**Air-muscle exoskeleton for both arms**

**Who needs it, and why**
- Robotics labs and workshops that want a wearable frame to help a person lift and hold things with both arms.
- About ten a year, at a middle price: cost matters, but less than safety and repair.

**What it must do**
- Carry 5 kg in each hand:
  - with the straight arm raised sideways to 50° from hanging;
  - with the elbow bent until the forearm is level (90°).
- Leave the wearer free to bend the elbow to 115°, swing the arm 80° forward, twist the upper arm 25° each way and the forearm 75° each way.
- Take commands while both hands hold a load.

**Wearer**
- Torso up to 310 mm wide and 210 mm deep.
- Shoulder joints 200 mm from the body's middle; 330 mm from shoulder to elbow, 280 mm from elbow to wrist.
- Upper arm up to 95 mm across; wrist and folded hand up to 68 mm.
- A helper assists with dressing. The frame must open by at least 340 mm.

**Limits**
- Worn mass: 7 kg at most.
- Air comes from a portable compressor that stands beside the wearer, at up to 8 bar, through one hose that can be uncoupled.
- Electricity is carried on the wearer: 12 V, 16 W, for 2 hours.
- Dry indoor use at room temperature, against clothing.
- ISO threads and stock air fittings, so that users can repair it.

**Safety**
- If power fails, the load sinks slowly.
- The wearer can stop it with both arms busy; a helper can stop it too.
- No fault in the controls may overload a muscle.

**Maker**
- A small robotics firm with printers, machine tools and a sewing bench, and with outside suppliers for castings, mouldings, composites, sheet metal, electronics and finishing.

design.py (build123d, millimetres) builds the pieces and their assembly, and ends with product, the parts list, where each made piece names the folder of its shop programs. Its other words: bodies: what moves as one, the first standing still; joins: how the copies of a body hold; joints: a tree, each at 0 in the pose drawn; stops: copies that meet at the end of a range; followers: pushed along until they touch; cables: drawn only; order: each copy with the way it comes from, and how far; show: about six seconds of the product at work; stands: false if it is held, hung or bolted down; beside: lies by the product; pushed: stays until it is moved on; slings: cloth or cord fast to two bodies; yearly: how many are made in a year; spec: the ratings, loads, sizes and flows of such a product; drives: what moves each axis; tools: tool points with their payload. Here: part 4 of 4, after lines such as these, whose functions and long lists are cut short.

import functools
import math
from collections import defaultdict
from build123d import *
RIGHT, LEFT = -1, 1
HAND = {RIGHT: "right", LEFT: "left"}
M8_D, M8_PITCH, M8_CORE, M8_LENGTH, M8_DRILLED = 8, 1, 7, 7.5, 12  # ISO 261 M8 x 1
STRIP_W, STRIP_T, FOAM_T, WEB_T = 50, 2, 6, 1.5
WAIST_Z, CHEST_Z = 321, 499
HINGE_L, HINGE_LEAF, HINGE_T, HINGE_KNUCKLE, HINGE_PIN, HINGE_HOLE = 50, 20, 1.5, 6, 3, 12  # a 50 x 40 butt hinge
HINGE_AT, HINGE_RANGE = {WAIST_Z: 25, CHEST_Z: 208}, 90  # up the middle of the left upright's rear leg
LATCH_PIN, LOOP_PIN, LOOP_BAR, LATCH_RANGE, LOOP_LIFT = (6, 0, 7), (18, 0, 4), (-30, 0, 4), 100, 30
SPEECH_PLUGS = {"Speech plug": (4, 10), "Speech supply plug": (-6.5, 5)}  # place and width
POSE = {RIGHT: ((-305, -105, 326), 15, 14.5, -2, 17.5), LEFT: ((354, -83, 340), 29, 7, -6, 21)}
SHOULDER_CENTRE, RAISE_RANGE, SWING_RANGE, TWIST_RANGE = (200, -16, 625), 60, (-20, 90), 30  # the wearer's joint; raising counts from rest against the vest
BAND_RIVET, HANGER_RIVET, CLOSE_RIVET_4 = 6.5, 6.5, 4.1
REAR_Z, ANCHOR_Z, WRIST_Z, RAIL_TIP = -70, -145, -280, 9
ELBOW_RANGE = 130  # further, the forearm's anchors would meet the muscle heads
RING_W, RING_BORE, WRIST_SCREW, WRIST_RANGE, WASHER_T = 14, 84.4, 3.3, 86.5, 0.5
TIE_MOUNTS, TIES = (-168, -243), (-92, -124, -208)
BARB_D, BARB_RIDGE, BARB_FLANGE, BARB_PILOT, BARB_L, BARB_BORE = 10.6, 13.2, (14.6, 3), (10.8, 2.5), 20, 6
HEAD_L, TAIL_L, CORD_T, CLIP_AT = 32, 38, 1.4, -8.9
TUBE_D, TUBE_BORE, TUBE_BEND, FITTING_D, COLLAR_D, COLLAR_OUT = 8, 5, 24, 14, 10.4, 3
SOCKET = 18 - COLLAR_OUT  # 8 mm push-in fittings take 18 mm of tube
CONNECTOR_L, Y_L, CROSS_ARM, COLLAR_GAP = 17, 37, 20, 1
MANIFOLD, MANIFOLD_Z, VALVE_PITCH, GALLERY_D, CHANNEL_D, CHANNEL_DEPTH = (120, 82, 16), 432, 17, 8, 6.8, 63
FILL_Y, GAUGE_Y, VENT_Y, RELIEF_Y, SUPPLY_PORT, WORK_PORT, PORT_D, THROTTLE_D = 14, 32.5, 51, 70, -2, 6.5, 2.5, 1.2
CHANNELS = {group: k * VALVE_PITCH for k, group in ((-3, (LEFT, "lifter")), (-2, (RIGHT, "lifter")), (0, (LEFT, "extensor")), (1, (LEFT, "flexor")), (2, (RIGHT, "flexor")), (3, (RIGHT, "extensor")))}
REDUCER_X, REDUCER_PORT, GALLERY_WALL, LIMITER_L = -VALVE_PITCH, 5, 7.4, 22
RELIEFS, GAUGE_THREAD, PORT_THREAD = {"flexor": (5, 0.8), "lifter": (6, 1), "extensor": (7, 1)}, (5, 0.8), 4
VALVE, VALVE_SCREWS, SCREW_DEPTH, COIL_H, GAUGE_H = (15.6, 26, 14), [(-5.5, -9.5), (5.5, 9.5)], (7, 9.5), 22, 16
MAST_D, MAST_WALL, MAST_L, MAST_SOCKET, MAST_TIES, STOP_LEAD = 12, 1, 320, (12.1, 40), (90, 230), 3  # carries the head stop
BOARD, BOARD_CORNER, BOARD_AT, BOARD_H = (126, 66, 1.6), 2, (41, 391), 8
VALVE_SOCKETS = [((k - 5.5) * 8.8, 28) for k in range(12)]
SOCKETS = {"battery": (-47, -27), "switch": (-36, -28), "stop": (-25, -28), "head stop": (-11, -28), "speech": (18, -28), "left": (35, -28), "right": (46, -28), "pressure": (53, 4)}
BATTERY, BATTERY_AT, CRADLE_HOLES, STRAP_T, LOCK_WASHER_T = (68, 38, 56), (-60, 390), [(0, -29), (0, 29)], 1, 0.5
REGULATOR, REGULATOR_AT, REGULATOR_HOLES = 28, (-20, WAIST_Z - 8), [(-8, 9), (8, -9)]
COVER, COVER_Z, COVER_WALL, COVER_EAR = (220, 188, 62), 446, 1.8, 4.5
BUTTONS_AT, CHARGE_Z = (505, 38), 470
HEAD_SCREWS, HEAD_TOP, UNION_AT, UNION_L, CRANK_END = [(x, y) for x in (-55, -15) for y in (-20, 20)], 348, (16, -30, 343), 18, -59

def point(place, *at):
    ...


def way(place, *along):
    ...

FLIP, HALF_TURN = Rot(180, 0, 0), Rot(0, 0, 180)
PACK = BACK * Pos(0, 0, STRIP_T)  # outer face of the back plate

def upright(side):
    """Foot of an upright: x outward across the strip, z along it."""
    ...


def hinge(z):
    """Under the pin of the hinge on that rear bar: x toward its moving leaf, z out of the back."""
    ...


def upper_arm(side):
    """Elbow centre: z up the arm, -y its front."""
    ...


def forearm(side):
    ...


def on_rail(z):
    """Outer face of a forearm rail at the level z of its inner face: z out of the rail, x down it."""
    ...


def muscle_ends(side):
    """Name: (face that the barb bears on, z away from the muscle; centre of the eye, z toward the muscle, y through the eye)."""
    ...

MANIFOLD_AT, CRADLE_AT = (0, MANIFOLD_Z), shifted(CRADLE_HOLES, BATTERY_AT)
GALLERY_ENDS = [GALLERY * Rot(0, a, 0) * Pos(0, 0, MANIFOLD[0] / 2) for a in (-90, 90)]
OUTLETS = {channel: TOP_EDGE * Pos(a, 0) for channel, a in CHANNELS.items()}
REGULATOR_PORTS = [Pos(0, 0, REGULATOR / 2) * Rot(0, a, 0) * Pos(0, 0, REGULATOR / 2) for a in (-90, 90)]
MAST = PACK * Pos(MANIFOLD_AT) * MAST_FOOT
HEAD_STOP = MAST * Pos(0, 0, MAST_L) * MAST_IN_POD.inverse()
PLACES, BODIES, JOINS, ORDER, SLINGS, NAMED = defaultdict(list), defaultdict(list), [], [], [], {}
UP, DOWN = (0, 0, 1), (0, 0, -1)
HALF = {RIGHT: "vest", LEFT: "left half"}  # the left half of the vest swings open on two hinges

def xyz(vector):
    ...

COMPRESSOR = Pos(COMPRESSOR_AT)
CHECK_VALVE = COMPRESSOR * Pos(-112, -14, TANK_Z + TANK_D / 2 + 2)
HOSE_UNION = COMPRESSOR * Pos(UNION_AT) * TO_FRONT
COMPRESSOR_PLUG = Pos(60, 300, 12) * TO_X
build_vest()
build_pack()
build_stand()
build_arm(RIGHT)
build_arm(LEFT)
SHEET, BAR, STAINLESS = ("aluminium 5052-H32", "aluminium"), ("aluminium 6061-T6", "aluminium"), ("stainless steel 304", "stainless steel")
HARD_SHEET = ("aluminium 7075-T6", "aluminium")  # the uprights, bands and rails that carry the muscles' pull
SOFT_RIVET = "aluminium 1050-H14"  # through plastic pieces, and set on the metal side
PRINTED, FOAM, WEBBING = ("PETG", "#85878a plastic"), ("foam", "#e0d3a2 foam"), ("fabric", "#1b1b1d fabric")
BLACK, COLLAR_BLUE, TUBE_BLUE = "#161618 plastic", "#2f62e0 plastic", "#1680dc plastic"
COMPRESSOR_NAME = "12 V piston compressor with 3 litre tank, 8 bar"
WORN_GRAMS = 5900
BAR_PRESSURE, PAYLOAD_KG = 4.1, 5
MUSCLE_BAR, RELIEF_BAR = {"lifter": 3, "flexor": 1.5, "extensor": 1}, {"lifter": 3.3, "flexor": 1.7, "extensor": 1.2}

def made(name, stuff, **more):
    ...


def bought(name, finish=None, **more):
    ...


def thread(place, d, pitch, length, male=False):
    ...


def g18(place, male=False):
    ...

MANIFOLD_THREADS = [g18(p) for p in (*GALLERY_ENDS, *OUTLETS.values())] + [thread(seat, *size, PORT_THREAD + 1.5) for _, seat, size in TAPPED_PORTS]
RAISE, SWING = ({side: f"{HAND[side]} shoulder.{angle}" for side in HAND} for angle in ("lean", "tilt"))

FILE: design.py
def arm_joints(side):
    """The frame has no shoulder bearing. It turns about the wearer's own joint, which also bears the lifters' thrust, and its limp hangers bend to follow."""
    hand, upper, fore, (_, lift, swing, _, bend) = HAND[side], upper_arm(side), forearm(side), POSE[side]
    centre = Vector(side * SHOULDER_CENTRE[0], *SHOULDER_CENTRE[1:])
    return [
        {"name": f"{hand} shoulder", "type": "ball", "on": HALF[side], "moves": f"{hand} upper arm", "at": xyz(centre), "axis": xyz((centre - upper.position).normalized()),
         "range": {"lean": sorted((0, side * RAISE_RANGE)), "tilt": [a - swing for a in SWING_RANGE], "turn": [-TWIST_RANGE, TWIST_RANGE]},
         "after": {RAISE[side]: side * (50 - lift)}, "flexes": NAMED[side, "front"][0], "holds_by": "hand"},
        {"name": f"{hand} elbow", "type": "hinge", "on": f"{hand} upper arm", "moves": f"{hand} forearm", "at": xyz(upper.position), "axis": xyz(way(upper, -1, 0, 0)),
         "range": [-bend, ELBOW_RANGE - bend]},
        {"name": f"{hand} wrist", "type": "hinge", "on": f"{hand} forearm", "moves": f"{hand} wrist", "at": xyz(point(fore, 0, 0, WRIST_Z)), "axis": xyz(way(fore, 0, 0, 1)),
         "range": [-WRIST_RANGE, WRIST_RANGE]},
    ]


def arm_stops(side):
    hand, bend = HAND[side], POSE[side][4]
    elbow = [{"joint": f"{hand} elbow", "at": at, "between": [NAMED[side, "spacers"][0], NAMED[side, "rail"]]} for at in (-bend, ELBOW_RANGE - bend)]
    return elbow + [{"joint": f"{hand} wrist", "at": at, "between": NAMED[side, "cuff stop"] + [screw]} for at, screw in zip((WRIST_RANGE, -WRIST_RANGE), NAMED[side, "guides"])]


def arm_drives(side):
    """The sleeve is 14 mm across at rest and 38 mm at a braid angle of 90 degrees; stretching the latex takes the first 0.6 bar.
    At 3 bar two lifters pull 840 N with the arm down. Over their guide, on a lever of about 60 mm, they give 52 N m there, 30 at 55 degrees out, 26 at 60 and 15 at 75.
    At 1.5 bar four flexors pull 650 N when straight. On 52 to 110 mm they give 37 N m at most, 18 at 49 degrees, 7 at 60 and nothing from 70.
    They hold frame and payload to 58 degrees out and 55 degrees of bend; past those angles the wearer lifts more and more of it.
    At 1 bar three extensors give 1 N m when straight and 6 at 90 degrees, where they lie round the wearer's elbow and press it with 150 N.
    Peak is what a blocked arm gets. The lifters pull on the outer rail alone; the middle bands and the forearm rails pass that pull on to the wearer."""
    return [{"joint": RAISE[side], "by": NAMED[side, "lifter A"], "rated": 29, "peak": 52, "speed": 45},
            {"joint": f"{HAND[side]} elbow", "by": NAMED[side, "flexor B"], "rated": 18, "peak": 37, "speed": 60}]


def latch_joints(word):
    face, catch = NAMED[word]
    return [{"name": f"{word} latch", "type": "hinge", "on": HALF[LEFT], "moves": f"{word} lever", "at": xyz(point(face, *LATCH_PIN)), "axis": DOWN, "range": [0, LATCH_RANGE], "holds_by": catch},
            {"name": f"{word} latch loop", "type": "hinge", "on": f"{word} lever", "moves": f"{word} loop", "at": xyz(point(face, *LOOP_PIN)), "axis": DOWN}]


def vest_joint():
    """With both latches undone and the side straps run out of their cam buckles, the front opens by 390 mm."""
    undone = {f"{word} latch{part}": angle for word in ("chest", "waist") for part, angle in (("", LATCH_RANGE), (" loop", -LATCH_RANGE - LOOP_LIFT))}
    return [{"name": "vest hinge", "type": "hinge", "on": "vest", "moves": HALF[LEFT], "at": xyz(point(hinge(CHEST_Z), 0, 0, HINGE_KNUCKLE / 2)), "axis": xyz(way(upright(LEFT), *UP)),
             "range": [0, HINGE_RANGE], "after": undone, "holds_by": NAMED["chest"][1]}]


def cable(d, finish, *stations):
    """Stations are (body, point) or (body, point, heading); a heading that is left out follows the neighbours."""
    spots = [Vector(s[1]) for s in stations]
    legs = [(b - a).normalized() for a, b in zip(spots, spots[1:])]
    headings = [Vector(s[2]) if len(s) > 2 else legs[max(k - 1, 0)] + legs[min(k, len(legs) - 1)] for k, s in enumerate(stations)]
    return {"d": d, "finish": finish, "through": [[s[0], xyz(at), xyz(heading.normalized())] for s, at, heading in zip(stations, spots, headings)]}


def within(body, place, *spots):
    """Stations in a frame: (x, y, z), or that and a heading."""
    return [(body, point(place, *s[:3]), *([way(place, *s[3])] if len(s) > 3 else [])) for s in spots]


def into(body, port):
    return within(body, port, (0, 0, COLLAR_OUT, DOWN), (0, 0, -SOCKET, DOWN))


def out_of(body, port):
    return within(body, port, (0, 0, -SOCKET, UP), (0, 0, COLLAR_OUT, UP))


NORTH, SOUTH = (0, 1, 0), (0, -1, 0)  # up and down the back plate
OUTLET_PORTS = {channel: PACK * Pos(MANIFOLD_AT) * p * Pos(0, 0, CONNECTOR_L) for channel, p in OUTLETS.items()}
INLET_PORT = PACK * Pos(MANIFOLD_AT) * GALLERY_ENDS[0] * Pos(0, 0, CONNECTOR_L)
REGULATED_PORT = PACK * Pos(REGULATOR_AT) * REGULATOR_PORTS[0] * Pos(0, 0, LIMITER_L + CONNECTOR_L)
COUPLING_PORT = PACK * Pos(REGULATOR_AT) * REGULATOR_PORTS[1] * Pos(0, 0, 36 + 38)

# Each tube's way from the back: points that stay with the vest, then those that move with the upper arm.
# The left ones pass near the hinge line, or have a loop of slack for it
TUBE_WAYS = {
    (RIGHT, "lifter"): ([(30, 122, 600), (0, 112, 660), (-53, 88, 703), (-107, 24, 735)], []),
    (LEFT, "lifter"): ([(56, 160, 600), (44, 200, 660), (30, 165, 715), (50, 88, 712), (108, 24, 737)], []),
    (RIGHT, "flexor"): ([(-66, 150, 604), (-170, 168, 606), (-285, 142, 606), (-323, 70, 672)], [(-284, -35, 723), (-248, -104, 676)]),
    (LEFT, "flexor"): ([(0, 152, 610), (70, 140, 660), (150, 108, 688), (160, 40, 748), (152, -40, 750), (161, -106, 712)], [(180, -141, 655)]),
    (RIGHT, "extensor"): ([(-76, 164, 586), (-140, 216, 566), (-216, 176, 562)], [(-240, 72, 580)]),
    (LEFT, "extensor"): ([(24, 179, 592), (130, 218, 566), (214, 178, 562)], [(230, 69, 581)]),
}


def air_tubes(side):
    arm = f"{HAND[side]} upper arm"
    for group in ("lifter", "flexor", "extensor"):
        outlet, (fixed, moving) = OUTLET_PORTS[side, group], TUBE_WAYS[side, group]
        start = within("vest", outlet, (0, 0, -2, UP)) if group == "lifter" else out_of("vest", outlet)
        yield cable(TUBE_D, TUBE_BLUE, *start, *within("vest", outlet, (0, 0, 16, UP)), *[("vest" if p[1] > 60 else HALF[side], p) for p in fixed],
                    *[(arm, p) for p in moving], *into(arm if moving else HALF[side], NAMED[side, f"{group} port"]))


def on_board(socket_at):
    """A lead's last bend, down into its plug on the controller board."""
    return (socket_at[0] + BOARD_AT[0], socket_at[1] + BOARD_AT[1], BOARD_H - STRIP_T + BOARD[2] + 7, DOWN)


def valve_leads():
    coil_z = MANIFOLD[2] + VALVE[2] + COIL_H
    for k, socket_at in enumerate(VALVE_SOCKETS):
        a, z = list(CHANNELS.values())[k // 2], MANIFOLD_Z + (FILL_Y, VENT_Y)[k % 2]
        plug, level = on_board(socket_at), 29 + 3.3 * (k // 2)
        if k % 2:
            lead = [(a, z - 6, coil_z - 4, SOUTH), (a, z - 30, coil_z + 3, SOUTH), (a + 2, z - 56, coil_z)]
        else:
            lead = [(a, z - 6, coil_z - 14, SOUTH), (a + 2, z - 19, coil_z - 15)]
        yield cable(3, "black rubber", *within("vest", PACK, *lead, (plug[0] - 2, plug[1] - 7 - 4 * (k % 2), level), plug))


def pressure_leads():
    """Side by side between the two rows of coils, to one plug."""
    top, row, (x, y, *plug) = MANIFOLD[2] + GAUGE_H, MANIFOLD_Z + GAUGE_Y, on_board(SOCKETS["pressure"])
    for k, a in enumerate(sorted(CHANNELS.values(), reverse=True)):
        lane, pin, level = row - 2.1 * k, x + 5.25 - 2.1 * k, top + 10
        yield cable(2, "grey rubber", *within("vest", PACK, (a, row, top, UP), (a + 14, lane, level, (1, 0, 0)), (pin - 6, lane, level, (1, 0, 0)),
                                              (pin + 6, lane - 12, level, SOUTH), (pin + 6, y + 22, level - 4, SOUTH), (pin, y, *plug)))


def head_stop_lead():
    """Tied down the side of the mast."""
    beside = (MAST_D + STOP_LEAD) / 2
    mast = within("vest", MAST, *[(beside, 0, z, DOWN) for z in (MAST_TIES[1] + 5, MAST_TIES[0] - 24)])
    back = within("vest", PACK, (-6, 526, 19), (12, 520, 28), (58, 517, 28), (81, 480, 32), (82, 392, 36), (58, 368, 42), on_board(SOCKETS["head stop"]))
    return cable(STOP_LEAD, "black rubber", *within("vest", HEAD_STOP, (0, 0, -28, DOWN)), *mast, *back)


def pack_leads():
    height, depth = BUTTONS_AT
    battery = [(BATTERY_AT[0] + BATTERY[0] / 2, BATTERY_AT[1] - 14, 26, (1, 0, 0)), (-12, 374, 30), on_board(SOCKETS["battery"])]
    switch = [(20 - COVER[0] / 2, height, depth, (1, 0, 0)), (-72, 480, 44), (-86, 436, 48), (-101, 402, 40, SOUTH), (-101, 380, 40, SOUTH),  # round the battery
              (-84, 362, 40, (1, 0, 0)), (-34, 362, 40, (1, 0, 0)), on_board(SOCKETS["switch"])]
    stop = [(COVER[0] / 2 - 28, height, depth, (-1, 0, 0)), (66, 480, 46), (60, 420, 57), (26, 374, 44), on_board(SOCKETS["stop"])]
    charge = [(13 - COVER[0] / 2, CHARGE_Z, depth, (1, 0, 0)), (-85, CHARGE_Z - 12, depth, SOUTH), (-85, BATTERY_AT[1] + BATTERY[1] / 2, 24, SOUTH)]
    return [cable(3, "black rubber", *within("vest", PACK, *lead)) for lead in (battery, switch, stop, charge)]


def speech_lead(plug, colour, shift):
    """Loops under the microphone box, and follows the edge of the upright over the shoulder to the back."""
    edge = STRIP_W / 2 + 2 + shift
    x = SPEECH_PLUGS[plug][0]
    loop = within("vest", NAMED[plug] * Pos(-x, 0), (x, -13, 0, SOUTH), (x - 4, -19 - shift, -1), (-18, -20 - shift, -4), (-edge, -6, -9))
    arch = within("vest", upright(RIGHT), (edge - 4, 101, 369), (edge - 14, 66, 391), (8 - edge, 28, 397), (8 - edge, -28, 397), (-14 - shift, -100, 370), (-16 - shift, -131, 300))
    back = within("vest", PACK, (66 + shift, 565, 4), (64 + shift, 538, 4, SOUTH), (68 + shift, 485, 22), (68 + shift, 390, 30), on_board(SOCKETS["speech"]))
    return cable(1.4, colour, *loop, *arch, *back)


def arm_lead(side, shift):
    """Up the outer rails to the board, with a slack loop at the elbow and the shoulder."""
    hand, turn = HAND[side], Rot(0, 0, 90 - 90 * side)
    heights = {**{z: 2.9 for z in TIE_MOUNTS}, **{z: 1.5 for z in TIES}, **{z + d: 3.6 for z, d in ((ANCHOR_Z, -BAND_RIVET), (ANCHOR_Z, BAND_RIVET), (REAR_Z, -BAND_RIVET))}}
    rail = [s for z in sorted(heights) for s in within(f"{hand} forearm", forearm(side) * turn * on_rail(z), (0, side * shift, heights[z], (-1, 0, 0)))]
    elbow = within(f"{hand} forearm", forearm(side) * turn, (84, side * (14 + shift), -30))
    upper = within(f"{hand} upper arm", upper_arm(side) * turn, (76, side * (20 + shift), 14), (58, side * (26 + shift), 60, UP), (58, side * (26 + shift), 200, UP), (58, side * (36 + shift), 224), (49, side * (62 + shift), 233))
    shoulder = [("vest", (side * 258, 118, 528 + shift)), ("vest", (side * 176, 196, 540 + shift))]
    over = [(-58, 536, 14 + shift, SOUTH), (-30, 526, 22 + shift), (50, 524, 22 + shift)] if side == LEFT else [(58, 536, 14 + shift, SOUTH)]
    back = within("vest", PACK, (-side * 80, 560, 12 + shift), *over, (75 + side * 2, 480, 22 + shift), (78, 390, 30 + shift), on_board(SOCKETS[hand]))
    return rail + elbow + upper + shoulder + back


def sensor_lead(side, colour, shift):
    """From the wrist pad, with a slack loop for the cuff's turn."""
    hand, turn = HAND[side], Rot(0, 0, 90 - 90 * side)
    tail = within(f"{hand} wrist", NAMED[side, "sensor"], (33, 18.5 + shift, side * 3, (0, 0, side)))
    wrist = within(f"{hand} forearm", forearm(side) * turn, (30, side * (22 + shift), WRIST_Z + 9), (29, side * (39 + shift), WRIST_Z + 11), (28, side * (47 + shift), WRIST_Z - 6),
                   (38, side * (40 + shift), WRIST_Z - 17), (50, side * (25 + shift), WRIST_Z - 6), (58, side * (10 + shift), WRIST_Z + 18))
    return cable(1.3, colour, *tail, *wrist, *arm_lead(side, shift))


CORD_HANK = [(-580, 330, 296), (-552, 330, 335), (-534, 326, 395), (-506, 320, 417), (-490, 316, 390), (-530, 314, 348), (-572, 314, 287), (-600, 316, 208), (-586, 320, 180),
             (-567, 322, 220), (-556, 322, 295), (-530, 322, 317)]

# Air: tank 8 bar, supply hose, quick coupling, dump valve, filter regulator 4.1 bar, a sealed 3 bar regulator for the lifters, and after it a sealed 1.5 bar one for the elbows.
#   Six channels (lifters, flexors, extensors of each arm): a normally closed fill valve, a pressure sensor, a normally open vent valve and a relief valve each.
#   A fill valve passes 0.8 Nl/s at most (the lifters' through their throttles), so a pulse of 10 ms adds 0.1 bar or less. The controller sets each group's force
#   by its sensor, and keeps the extensors to 1 bar. The relief valves stay shut in use, and limit the force whatever controller or regulators do.
# VBAT: lithium-ion pack 11.1 V, through the 4 A fuse and the power switch, 2.8 A at most; battery and switch leads 2 x 0.5 mm2.
#   The charge lead runs from the charge socket to the pack's protection board, for a 12.6 V, 1.5 A charger.
# VCOIL: VBAT through two latching stop buttons in series: one behind the wearer's head, one on the pack for a helper (stop leads, 2 x 0.35 mm2).
#   Without it the fill valves shut and the muscles vent through their throttles.
#   Twelve coils of 0.21 A: each has a low-side MOSFET, a flyback diode and a two-core valve lead, 2 x 0.25 mm2.
#   Each kind of lead has its own JST plug: battery VH, power switch two-way XA, pack stop three-way XA, head stop four-way XA (each on its outer pins),
#   fill valves XH, vent valves PH, wrist pads two-way ZH, pressure sensors one eight-way ZH.
# +5V: the Arduino Nano's regulator, 0.1 A: the speech module (speech leads: supply pair, and serial pair to A3 and D13), both wrist pads (sensor leads to A0 and A1)
#   and six pressure sensors (three-core leads to the converter on A4 and A5).
CABLES = [
    *air_tubes(RIGHT), *air_tubes(LEFT),
    cable(TUBE_D, TUBE_BLUE, *out_of("vest", REGULATED_PORT), *within("vest", PACK, (-94.5, 321, 12.5, (-1, 1, -0.2)), (-102, 349, 9, NORTH), (-104.1, 419.9, 8, NORTH), (-97, 437, 8, (1, 1, 0))), *into("vest", INLET_PORT)),
    cable(TUBE_D, TUBE_BLUE, *within("vest", CHECK_VALVE, (-50, 0, 50, (-1, 0, 0))),
          *[("vest", p) for p in [(-1010, 295, 190), (-990, 255, 85), (-900, 238, 52), (-800, 224, 22), (-725, 205, 5), (-589, 146, 5), (-483, 135, 5), (-376, 165, 5), (-281, 206, 14), (-194, 220, 44), (-140, 185, 170)]],
          *within("vest", COUPLING_PORT, (0, 0, 2, DOWN), (0, 0, -SOCKET - COLLAR_OUT, DOWN))),
    cable(11, "stainless steel", *within("vest", HOSE_UNION, (0, 0, UNION_L, UP)), *within("vest", COMPRESSOR, (-26, -86, 350, (-1, 0, 0.1)), (-94, -52, 345)), *within("vest", CHECK_VALVE, (0, 0, 84, DOWN))),
    cable(5, "black rubber", *within("vest", COMPRESSOR, (165, 0, 290, (1, 0, 0))), *[("vest", p) for p in [*CORD_HANK, (-474, 320, 303), (-303, 310, 269), (-150, 300, 200), (-50, 300, 50)]],
          *within("vest", COMPRESSOR_PLUG, (0, 0, 0, UP), (0, 0, 20, UP))),
    cable(5, "black rubber", *within("vest", COMPRESSOR, (108, -8, 319), (60, -20, 324), (18, -50, 285), (-22, -58, 228), (-56, -72, 160), (-74, -81, 105), (-82, -58, 50), (-72, -40, 34))),
    *valve_leads(), *pressure_leads(), *pack_leads(), head_stop_lead(),
    speech_lead("Speech supply plug", "#b01826 rubber", 0), speech_lead("Speech plug", "#2038b0 rubber", 1.6),
    *[sensor_lead(side, colour, shift) for side in HAND for colour, shift in (("#b01826 rubber", -1.8), ("#2038b0 rubber", -0.5))],
]
SUPPLY_ROW = PACK * Pos(MANIFOLD_AT) * Pos(0, FILL_Y + SUPPLY_PORT, MANIFOLD[2] - 1)
FLOWS = [{"of": "air", "bar": BAR_PRESSURE, "in": xyz(point(INLET_PORT, 0, 0, -SOCKET - 2)), "out": xyz(point(SUPPLY_ROW, REDUCER_X - REDUCER_PORT, 0)), "bore": 2},
         {"of": "air", "bar": MUSCLE_BAR["flexor"], "in": xyz(point(SUPPLY_ROW, REDUCER_X + REDUCER_PORT, 0)), "out": xyz(point(SUPPLY_ROW, CHANNELS[RIGHT, "extensor"], 0)), "bore": 2},
         *[{"of": "air", "bar": MUSCLE_BAR[group], "in": xyz(point(NAMED[side, f"{group} port"], 0, 0, -SOCKET - 2)), "out": xyz(point(muscle_ends(side)[f"{group} A"][1], 0, 0, TAIL_L)), "bore": 4}
           for side in HAND for group in ("lifter", "flexor", "extensor")]]


product = {
    "name": "Air-muscle upper-body exoskeleton",
    "yearly": 10,
    "pieces": {  # screws without a lock nut or lock washer go in with thread lock; air threads with sealant
        "Upright": made("Upright", HARD_SHEET),
        "Hinged upright": made("Hinged upright", HARD_SHEET),
        "Waist hoop": made("Waist hoop", SHEET),
        "Right chest bar": made("Right chest bar", SHEET),
        "Left chest bar": made("Left chest bar", SHEET),
        "Right waist bar": made("Right waist bar", SHEET),
        "Left waist bar": made("Left waist bar", SHEET),
        "Rear chest bar": made("Rear chest bar", SHEET),
        "Rear waist bar": made("Rear waist bar", SHEET),
        "Crown plate": made("Crown plate", SHEET),
        "Crown sleeve": made("Crown sleeve", BAR),
        "Lifter anchor": made("Lifter anchor", BAR),
        "Hinge packer": made("Hinge packer", SHEET),
        "Back plate": made("Back plate", SHEET),
        "Battery strap": made("Battery strap", SHEET),
        "Middle front band": made("Middle front band", HARD_SHEET),
        "Middle rear band": made("Middle rear band", HARD_SHEET),
        "Anchor rear band": made("Anchor rear band", SHEET),
        "Top front band": made("Top front band", HARD_SHEET),
        "Top rear band": made("Top rear band", HARD_SHEET),
        "Anchor front band": made("Anchor front band", HARD_SHEET),
        "Elbow band": made("Elbow band", HARD_SHEET),
        "Upper rail": made("Upper rail", HARD_SHEET),
        "Forearm rail": made("Forearm rail", HARD_SHEET),
        "Standoff": made("Standoff", BAR),
        "Wrist ring": made("Wrist ring", BAR),
        "Wrist cuff": made("Wrist cuff", BAR),
        "Wrist liner": made("Wrist liner", ("acetal (POM)", "white plastic")),
        "Manifold": made("Manifold", BAR, threads=MANIFOLD_THREADS),
        "Stop mast": made("Stop mast", BAR),
        "Inlet barb": made("Inlet barb", BAR, threads=[thread(Pos(0, 0, BARB_PILOT[1]), M8_D, M8_PITCH, M8_LENGTH + 1)]),
        "Flexor eye": made("Flexor eye", STAINLESS),
        "Lifter eye": made("Lifter eye", STAINLESS),
        "Extensor eye": made("Extensor eye", STAINLESS),
        "Flexor bracket": made("Flexor bracket", SHEET),
        "Extensor bracket": made("Extensor bracket", SHEET),
        "Pivot nut": made("Pivot nut", ("stainless steel 303", "stainless steel")),
        "Pivot spacer": made("Pivot spacer", ("stainless steel 303", "stainless steel")),
        "Pivot bush": made("Pivot bush", ("phosphor bronze", "phosphor bronze")),
        "Bar guide": made("Bar guide", PRINTED),
        "Shoulder block": made("Shoulder block", PRINTED),
        "Lifter guide": made("Lifter guide", PRINTED),
        "Microphone box": made("Microphone box", PRINTED),
        "Microphone lid": made("Microphone lid", PRINTED),
        "Pack cover": made("Pack cover", PRINTED),
        "Stop pod": made("Stop pod", PRINTED),
        "Upright lining": made("Upright lining", FOAM),
        "Short hoop lining": made("Short hoop lining", FOAM),
        "Long hoop lining": made("Long hoop lining", FOAM),
        "Left chest lining": made("Left chest lining", FOAM),
        "Left waist lining": made("Left waist lining", FOAM),
        "Right chest lining": made("Right chest lining", FOAM),
        "Right waist lining": made("Right waist lining", FOAM),
        "Crown pad": made("Crown pad", FOAM),
        "Back pad": made("Back pad", FOAM),
        "Right cross strap": made("Right cross strap", WEBBING),
        "Right side strap": made("Right side strap", WEBBING),
        "Right front hanger": made("Right front hanger", WEBBING),
        "Right rear hanger": made("Right rear hanger", WEBBING),
        "Left cross strap": made("Left cross strap", WEBBING),
        "Left side strap": made("Left side strap", WEBBING),
        "Left front hanger": made("Left front hanger", WEBBING),
        "Left rear hanger": made("Left rear hanger", WEBBING),
        "Controller board": made("Controller board", ("FR4", "green plastic")),
        "Hose clip": bought("worm-drive hose clip 10-16 mm, 9 mm band", "stainless steel", grams=9),
        "Tail clip": bought("worm-drive hose clip 8-16 mm, 5 mm band", "stainless steel", grams=4),
        "Binding": bought("polyester whipping cord 1.5 mm", "#1c1214 fabric", material="fabric"),
        "Connector": bought("push-in connector G1/8 for 8 mm tube, thread coated with sealant", BLACK, grams=7, threads=[g18(Location(), True)]),
        "Connector collar": bought("push-in connector G1/8 for 8 mm tube, thread coated with sealant", COLLAR_BLUE, grams=0.4),
        "Muscle connector": bought("push-in connector M8x1 for 8 mm tube, thread coated with sealant", BLACK, grams=7, threads=[thread(Location(), M8_D, M8_PITCH, M8_LENGTH, True)]),
        "Muscle connector collar": bought("push-in connector M8x1 for 8 mm tube, thread coated with sealant", COLLAR_BLUE, grams=0.4),
        "Y fitting": bought("push-in Y piece for 8 mm tube", BLACK, grams=10),
        "Y fitting collar": bought("push-in Y piece for 8 mm tube", COLLAR_BLUE, grams=0.4),
        "Cross fitting": bought("push-in cross for 8 mm tube", BLACK, grams=12),
        "Cross fitting collar": bought("push-in cross for 8 mm tube", COLLAR_BLUE, grams=0.4),
        "Tube cap": bought("push-in cap for 8 mm tube", BLACK, grams=3),
        "Tube cap collar": bought("push-in cap for 8 mm tube", COLLAR_BLUE, grams=0.4),
        "Tube stub": bought("polyurethane air tube 8 x 5, 37 mm", TUBE_BLUE, material="TPU"),
        "Shoulder tube": bought("polyurethane air tube 8 x 5, 56 mm", TUBE_BLUE, material="TPU"),
        "Rear branch tube": bought("polyurethane air tube 8 x 5, 74 mm", TUBE_BLUE, material="TPU", flexible=True),
        "Right outer branch tube": bought("polyurethane air tube 8 x 5, 80 mm", TUBE_BLUE, material="TPU", flexible=True),
        "Right inner branch tube": bought("polyurethane air tube 8 x 5, 103 mm", TUBE_BLUE, material="TPU", flexible=True),
        "Left outer branch tube": bought("polyurethane air tube 8 x 5, 103 mm", TUBE_BLUE, material="TPU", flexible=True),
        "Left inner branch tube": bought("polyurethane air tube 8 x 5, 83 mm", TUBE_BLUE, material="TPU", flexible=True),
        "Box stitch": bought("polyester sewing thread", "#e8e2cf fabric", material="fabric"),
        "Side stitch": bought("polyester sewing thread, black", WEBBING[1], material="fabric"),
        "Hinge fixed leaf": bought("butt hinge 50 x 40 x 1.5", "stainless steel", material=STAINLESS[0]),
        "Hinge moving leaf": bought("butt hinge 50 x 40 x 1.5", "stainless steel", material=STAINLESS[0]),
        "Latch base": bought("toggle latch 135 mm with keeper", "nickel", material="steel DC01", grams=22),
        "Latch lever": bought("toggle latch 135 mm with keeper", "nickel", material="steel DC01", grams=32),
        "Latch loop": bought("toggle latch 135 mm with keeper", "nickel", material="steel DC01", grams=8),
        "Latch keeper": bought("toggle latch 135 mm with keeper", "nickel", material="steel DC01", grams=20),
        "D-ring": bought("D-ring for 50 mm webbing", BLACK, material="acetal (POM)"),
        "Cam buckle": bought("cam buckle for 20 mm webbing", BLACK, material="acetal (POM)"),
        "Speech module": bought("speech recognition module 5 V 40 mA, serial", "#1f3f8f plastic", grams=6),
        "Speech plug": bought("JST XH plug, three ways", "white plastic", grams=1),
        "Speech supply plug": bought("JST PH plug, two ways", BLACK, grams=1),
        "Microphone": bought("gooseneck electret microphone with 3.5 mm plug", BLACK, grams=18),

        "Windscreen": bought("foam microphone windscreen", "#141414 foam", material="foam"),
        "Force sensor": bought("force-sensing resistor FSR 402", "#4a4c46 plastic", material="PET", grams=0.3),
        "Tie mount": bought("self-adhesive cable tie mount", "white plastic", material="PA6"),
        "Cable tie": bought("cable tie 2.5 mm", "white plastic", material="PA6", flexible=True),
        "Mast tie": bought("cable tie 2.5 mm", "white plastic", material="PA6", flexible=True),
        "Fill valve": bought("solenoid valve 2/2 normally closed, 15 mm, 1.6 mm orifice, 7 bar, with face seal, 12 V 2.5 W", BLACK, grams=38),
        "Vent valve": bought("solenoid valve 2/2 normally open, 15 mm, 1.6 mm orifice, 7 bar, with face seal, 12 V 2.5 W", BLACK, grams=38, threads=[thread(Pos(0, 0, VALVE[2] + COIL_H), 5, 0.8, 5)]),
        "Silencer": bought("throttling silencer M5", "brass", grams=3, threads=[thread(Location(), 5, 0.8, 4, True)]),
        "Pressure sensor": bought("pressure sensor M5, 0 to 5 bar, 5 V 3 mA, output 0.5 to 4.5 V", "nickel", grams=5, threads=[thread(Location(), *GAUGE_THREAD, PORT_THREAD, True)]),
        "Lifter regulator": bought("in-line pressure regulator G1/8, relieving, set and sealed at 3 bar", "aluminium", grams=25, threads=[g18(Location(), True), g18(Pos(0, 0, LIMITER_L))]),
        "Elbow regulator": bought("miniature pressure regulator, 15 mm, relieving, with face seal, set and sealed at 1.5 bar", "aluminium", grams=30),
        "Gallery plug": bought("blanking plug G1/8 with hexagon socket, thread coated with sealant", "nickel", grams=6, threads=[g18(Location(), True)]),
        "Lifter outlet": bought("hose barb G1/8 for 8 x 5 tube with crimp ferrule, thread coated with sealant", "brass", grams=8, threads=[g18(Location(), True)]),
        **{f"{group.capitalize()} relief valve": bought(f"miniature relief valve M{size[0]}, 3 mm seat, sealed to limit at {RELIEF_BAR[group]} bar", "brass", grams=7,
                                                        threads=[thread(Location(), *size, PORT_THREAD, True)]) for group, size in RELIEFS.items()},
        "Dump valve": bought("3/2 hand slide valve G1/8", "#2456b0 paint", grams=30, threads=[g18(Location(), True), g18(Pos(0, 0, 36))]),
        "Quick coupling": bought("quick coupling, self-sealing half for 8 mm tube, with G1/8 nipple", "nickel", grams=40, threads=[g18(Location(), True)]),
        "Filter regulator": bought("miniature filter regulator G1/8 with gauge, set to 4.1 bar", "grey paint", grams=140, threads=[g18(p) for p in REGULATOR_PORTS]),
        "Battery": bought("lithium-ion battery pack 11.1 V 6 Ah with protection and thermistor", "#2a5bb8 plastic", grams=360),
        "Stop button": bought("latching emergency stop button 16 mm, 5 A", "#c8161d plastic", grams=20, threads=[thread(Location(), 16, 1, 12, True)]),
        "Stop button nut": bought("panel nut M16x1", BLACK, grams=1, threads=[thread(FLIP, 16, 1, 3)]),
        "Power switch": bought("latching power switch 12 mm, 5 A", BLACK, grams=8, threads=[thread(Location(), 12, 0.75, 10, True)]),
        "Power switch nut": bought("panel nut M12x0.75", "nickel", grams=1, threads=[thread(FLIP, 12, 0.75, 3)]),
        "Charge socket": bought("JACK 5.5x2.1", "nickel"),
        "Charge socket nut": bought("panel nut M8x1", "nickel", grams=1, threads=[thread(FLIP, 8, 1, 3)]),
        "Mannequin": bought("shop mannequin torso", "#8c8672 paint", material="HDPE", grams=2000, prop=True),
        "Compressor plug": bought("12 V accessory plug with fuse", BLACK, grams=25),
        "Air tank": bought(COMPRESSOR_NAME, "#151716 paint", grams=1900),
        "Air pump": bought(COMPRESSOR_NAME, "#d8321e paint", grams=1900),
        "Intake filter": bought(COMPRESSOR_NAME, BLACK, grams=60),
        "Check valve": bought(COMPRESSOR_NAME, "brass", grams=140),
        "Handle screw": bought(COMPRESSOR_NAME, "zinc steel", grams=1),
        "Head screw": bought(COMPRESSOR_NAME, "zinc steel", grams=1),
        "Hose union": bought(COMPRESSOR_NAME, "brass", grams=15),
        "Crankcase cover": bought(COMPRESSOR_NAME, "aluminium", grams=50),
        "Drain cock": bought(COMPRESSOR_NAME, "nickel", grams=8),
        "Rivet 4x4": bought("RIVET 4x4", "blackened steel"),
        "Rivet 4x3.5": bought("RIVET 4x3.5", "blackened steel"),
        "Rivet 4x7": bought("RIVET 4x7", "blackened steel"),
        "Rivet 4x9": bought("RIVET 4x9", "blackened steel"),
        "Rivet 4x5": bought("RIVET 4x5", "blackened steel"),
        "Rivet 4x6.5": bought("RIVET 4x6.5", "blackened steel"),
        "Rivet 3x6": bought("RIVET 3x6", "black paint", material=SOFT_RIVET),
        "Rivet 3x8": bought("RIVET 3x8", "black paint", material=SOFT_RIVET),
        "Rivet 3x5.4": bought("RIVET 3x5.4", "black paint", material=SOFT_RIVET),
        "Rivet 3x4": bought("RIVET 3x4", "blackened steel"),
        "Buckle rivet": bought("RIVET 3x4", "black paint", material=SOFT_RIVET),
        "Bright rivet 4x3.5": bought("RIVET 4x3.5", "zinc steel"),
        "Bright rivet 3x5": bought("RIVET 3x5", "zinc steel"),
        "Bright rivet 3x6.5": bought("RIVET 3x6.5", "zinc steel"),
        "Bar screw": bought("ISO7045 M4x8", "zinc steel"),
        "Crown stud": bought("STUD M5x20"),
        "Anchor screw": bought("ISO7380 M5x8", "zinc steel"),
        "Shoulder bolt": bought("ISO7380 M5x25", "zinc steel"),
        "Pivot screw": bought("ISO4762 M6x20", "stainless steel"),
        "Guide screw": bought("ISO7380 M3x12", "blackened steel"),
        "Ring screw": bought("ISO7380 M3x12", "blackened steel"),
        "Valve screw": bought("ISO4762 M3x20", "zinc steel"),
        "Manifold screw": bought("ISO4762 M4x20", "zinc steel"),
        "Long manifold screw": bought("ISO4762 M4x22", "zinc steel"),
        "Regulator screw": bought("ISO4762 M4x35", "zinc steel"),
        "Board screw": bought("ISO7045 M3x6", "zinc steel"),
        "Strap screw": bought("ISO7045 M4x6", "zinc steel"),
        "Cover screw": bought("ISO7045 M4x8", "zinc steel"),
        "Lid screw": bought("TAPPING 2.2x9.5", "zinc steel"),
        "Nut M4": bought("ISO4032 M4"),
        "Ring washer": bought("ISO7089 M3"),
        "Lock nut M5": bought("ISO7040 M5", "zinc steel"),
        "Clinch nut M4": bought("CLINCH M4"),
        "Dome nut": bought("DIN1587 M5", "zinc steel"),
        "Strap lock washer": bought("DIN137 M4"),
        "Board standoff": bought("STANDOFF M3x8"),
        "Cuff pin": bought("ISO2338 2x4"),
        "Key pin": bought("ISO2338 4x10"),
        "Thrust washer": bought("NYLON M8"),
        **{name: bought("latex tube 12 x 10", "#c9a25a rubber", material="rubber NR") for name in PLACES if name.endswith("bladder")},
        **{name: bought("braided polyester sleeve 14 mm, expanding to 38 mm", "#d40f2c fabric", material="fabric") for name in PLACES if name.endswith("braid")},
    },
    "bodies": dict(BODIES),
    "joins": JOINS,
    "joints": vest_joint() + arm_joints(RIGHT) + arm_joints(LEFT) + latch_joints("chest") + latch_joints("waist"),
    "followers": [{"joint": f"{word} latch loop", "between": [NAMED[word][1][0], f"Right {word} bar-1"], "pushed": True} for word in ("chest", "waist")],
    "stops": [{"joint": "vest hinge", "at": 0, "between": NAMED["butt"]}] + arm_stops(RIGHT) + arm_stops(LEFT),
    "drives": arm_drives(RIGHT) + arm_drives(LEFT),
    "tools": [{"on": f"Wrist cuff-{k + 1}", "at": xyz(point(forearm(side), 0, 0, WRIST_Z)), "payload_kg": PAYLOAD_KG} for k, side in enumerate(HAND)],
    "slings": SLINGS,  # the hangers, and the muscles, which also shorten and swell under air
    "cables": CABLES,
    "order": ORDER,  # the long tubes and the leads go in last, with the pack cover off
    "stands": False,
    "beside": [f"{name}-{k + 1}" for name in ("Air tank", "Air pump", "Check valve", "Intake filter", "Handle screw", "Head screw", "Hose union", "Crankcase cover", "Drain cock")
               for k in range(len(PLACES[name]))],
    "show": [
        {"move": {"right elbow": 37.5, "left elbow": 35}, "seconds": 1.2},
        {"move": {RAISE[RIGHT]: -40, RAISE[LEFT]: 25}, "seconds": 1.3},
        {"move": {SWING[RIGHT]: 20, SWING[LEFT]: 25, "right shoulder.turn": 12, "left shoulder.turn": -12, "right wrist": 80, "left wrist": -80}, "seconds": 1.1},
        {"move": {SWING[RIGHT]: 0, SWING[LEFT]: 0, "right shoulder.turn": 0, "left shoulder.turn": 0, "right wrist": -20, "left wrist": 20}, "seconds": 1},
        {"move": {RAISE[RIGHT]: 0, RAISE[LEFT]: 0, "right elbow": 0, "left elbow": 0, "right wrist": 0, "left wrist": 0}, "seconds": 1.5},
    ],
    # volts: the coils' rating; the three cells give 12.6 V when full and are used down to 10.8 V. watts: all six vent valves held shut, for all of run_hours
    "spec": {"grams": WORN_GRAMS, "volts": 12, "watts": 16, "run_hours": 2, "flows": FLOWS,
             "loads": [{"in": NAMED[side, "flexor B"][0], "bar": BAR_PRESSURE} for side in HAND]},
}
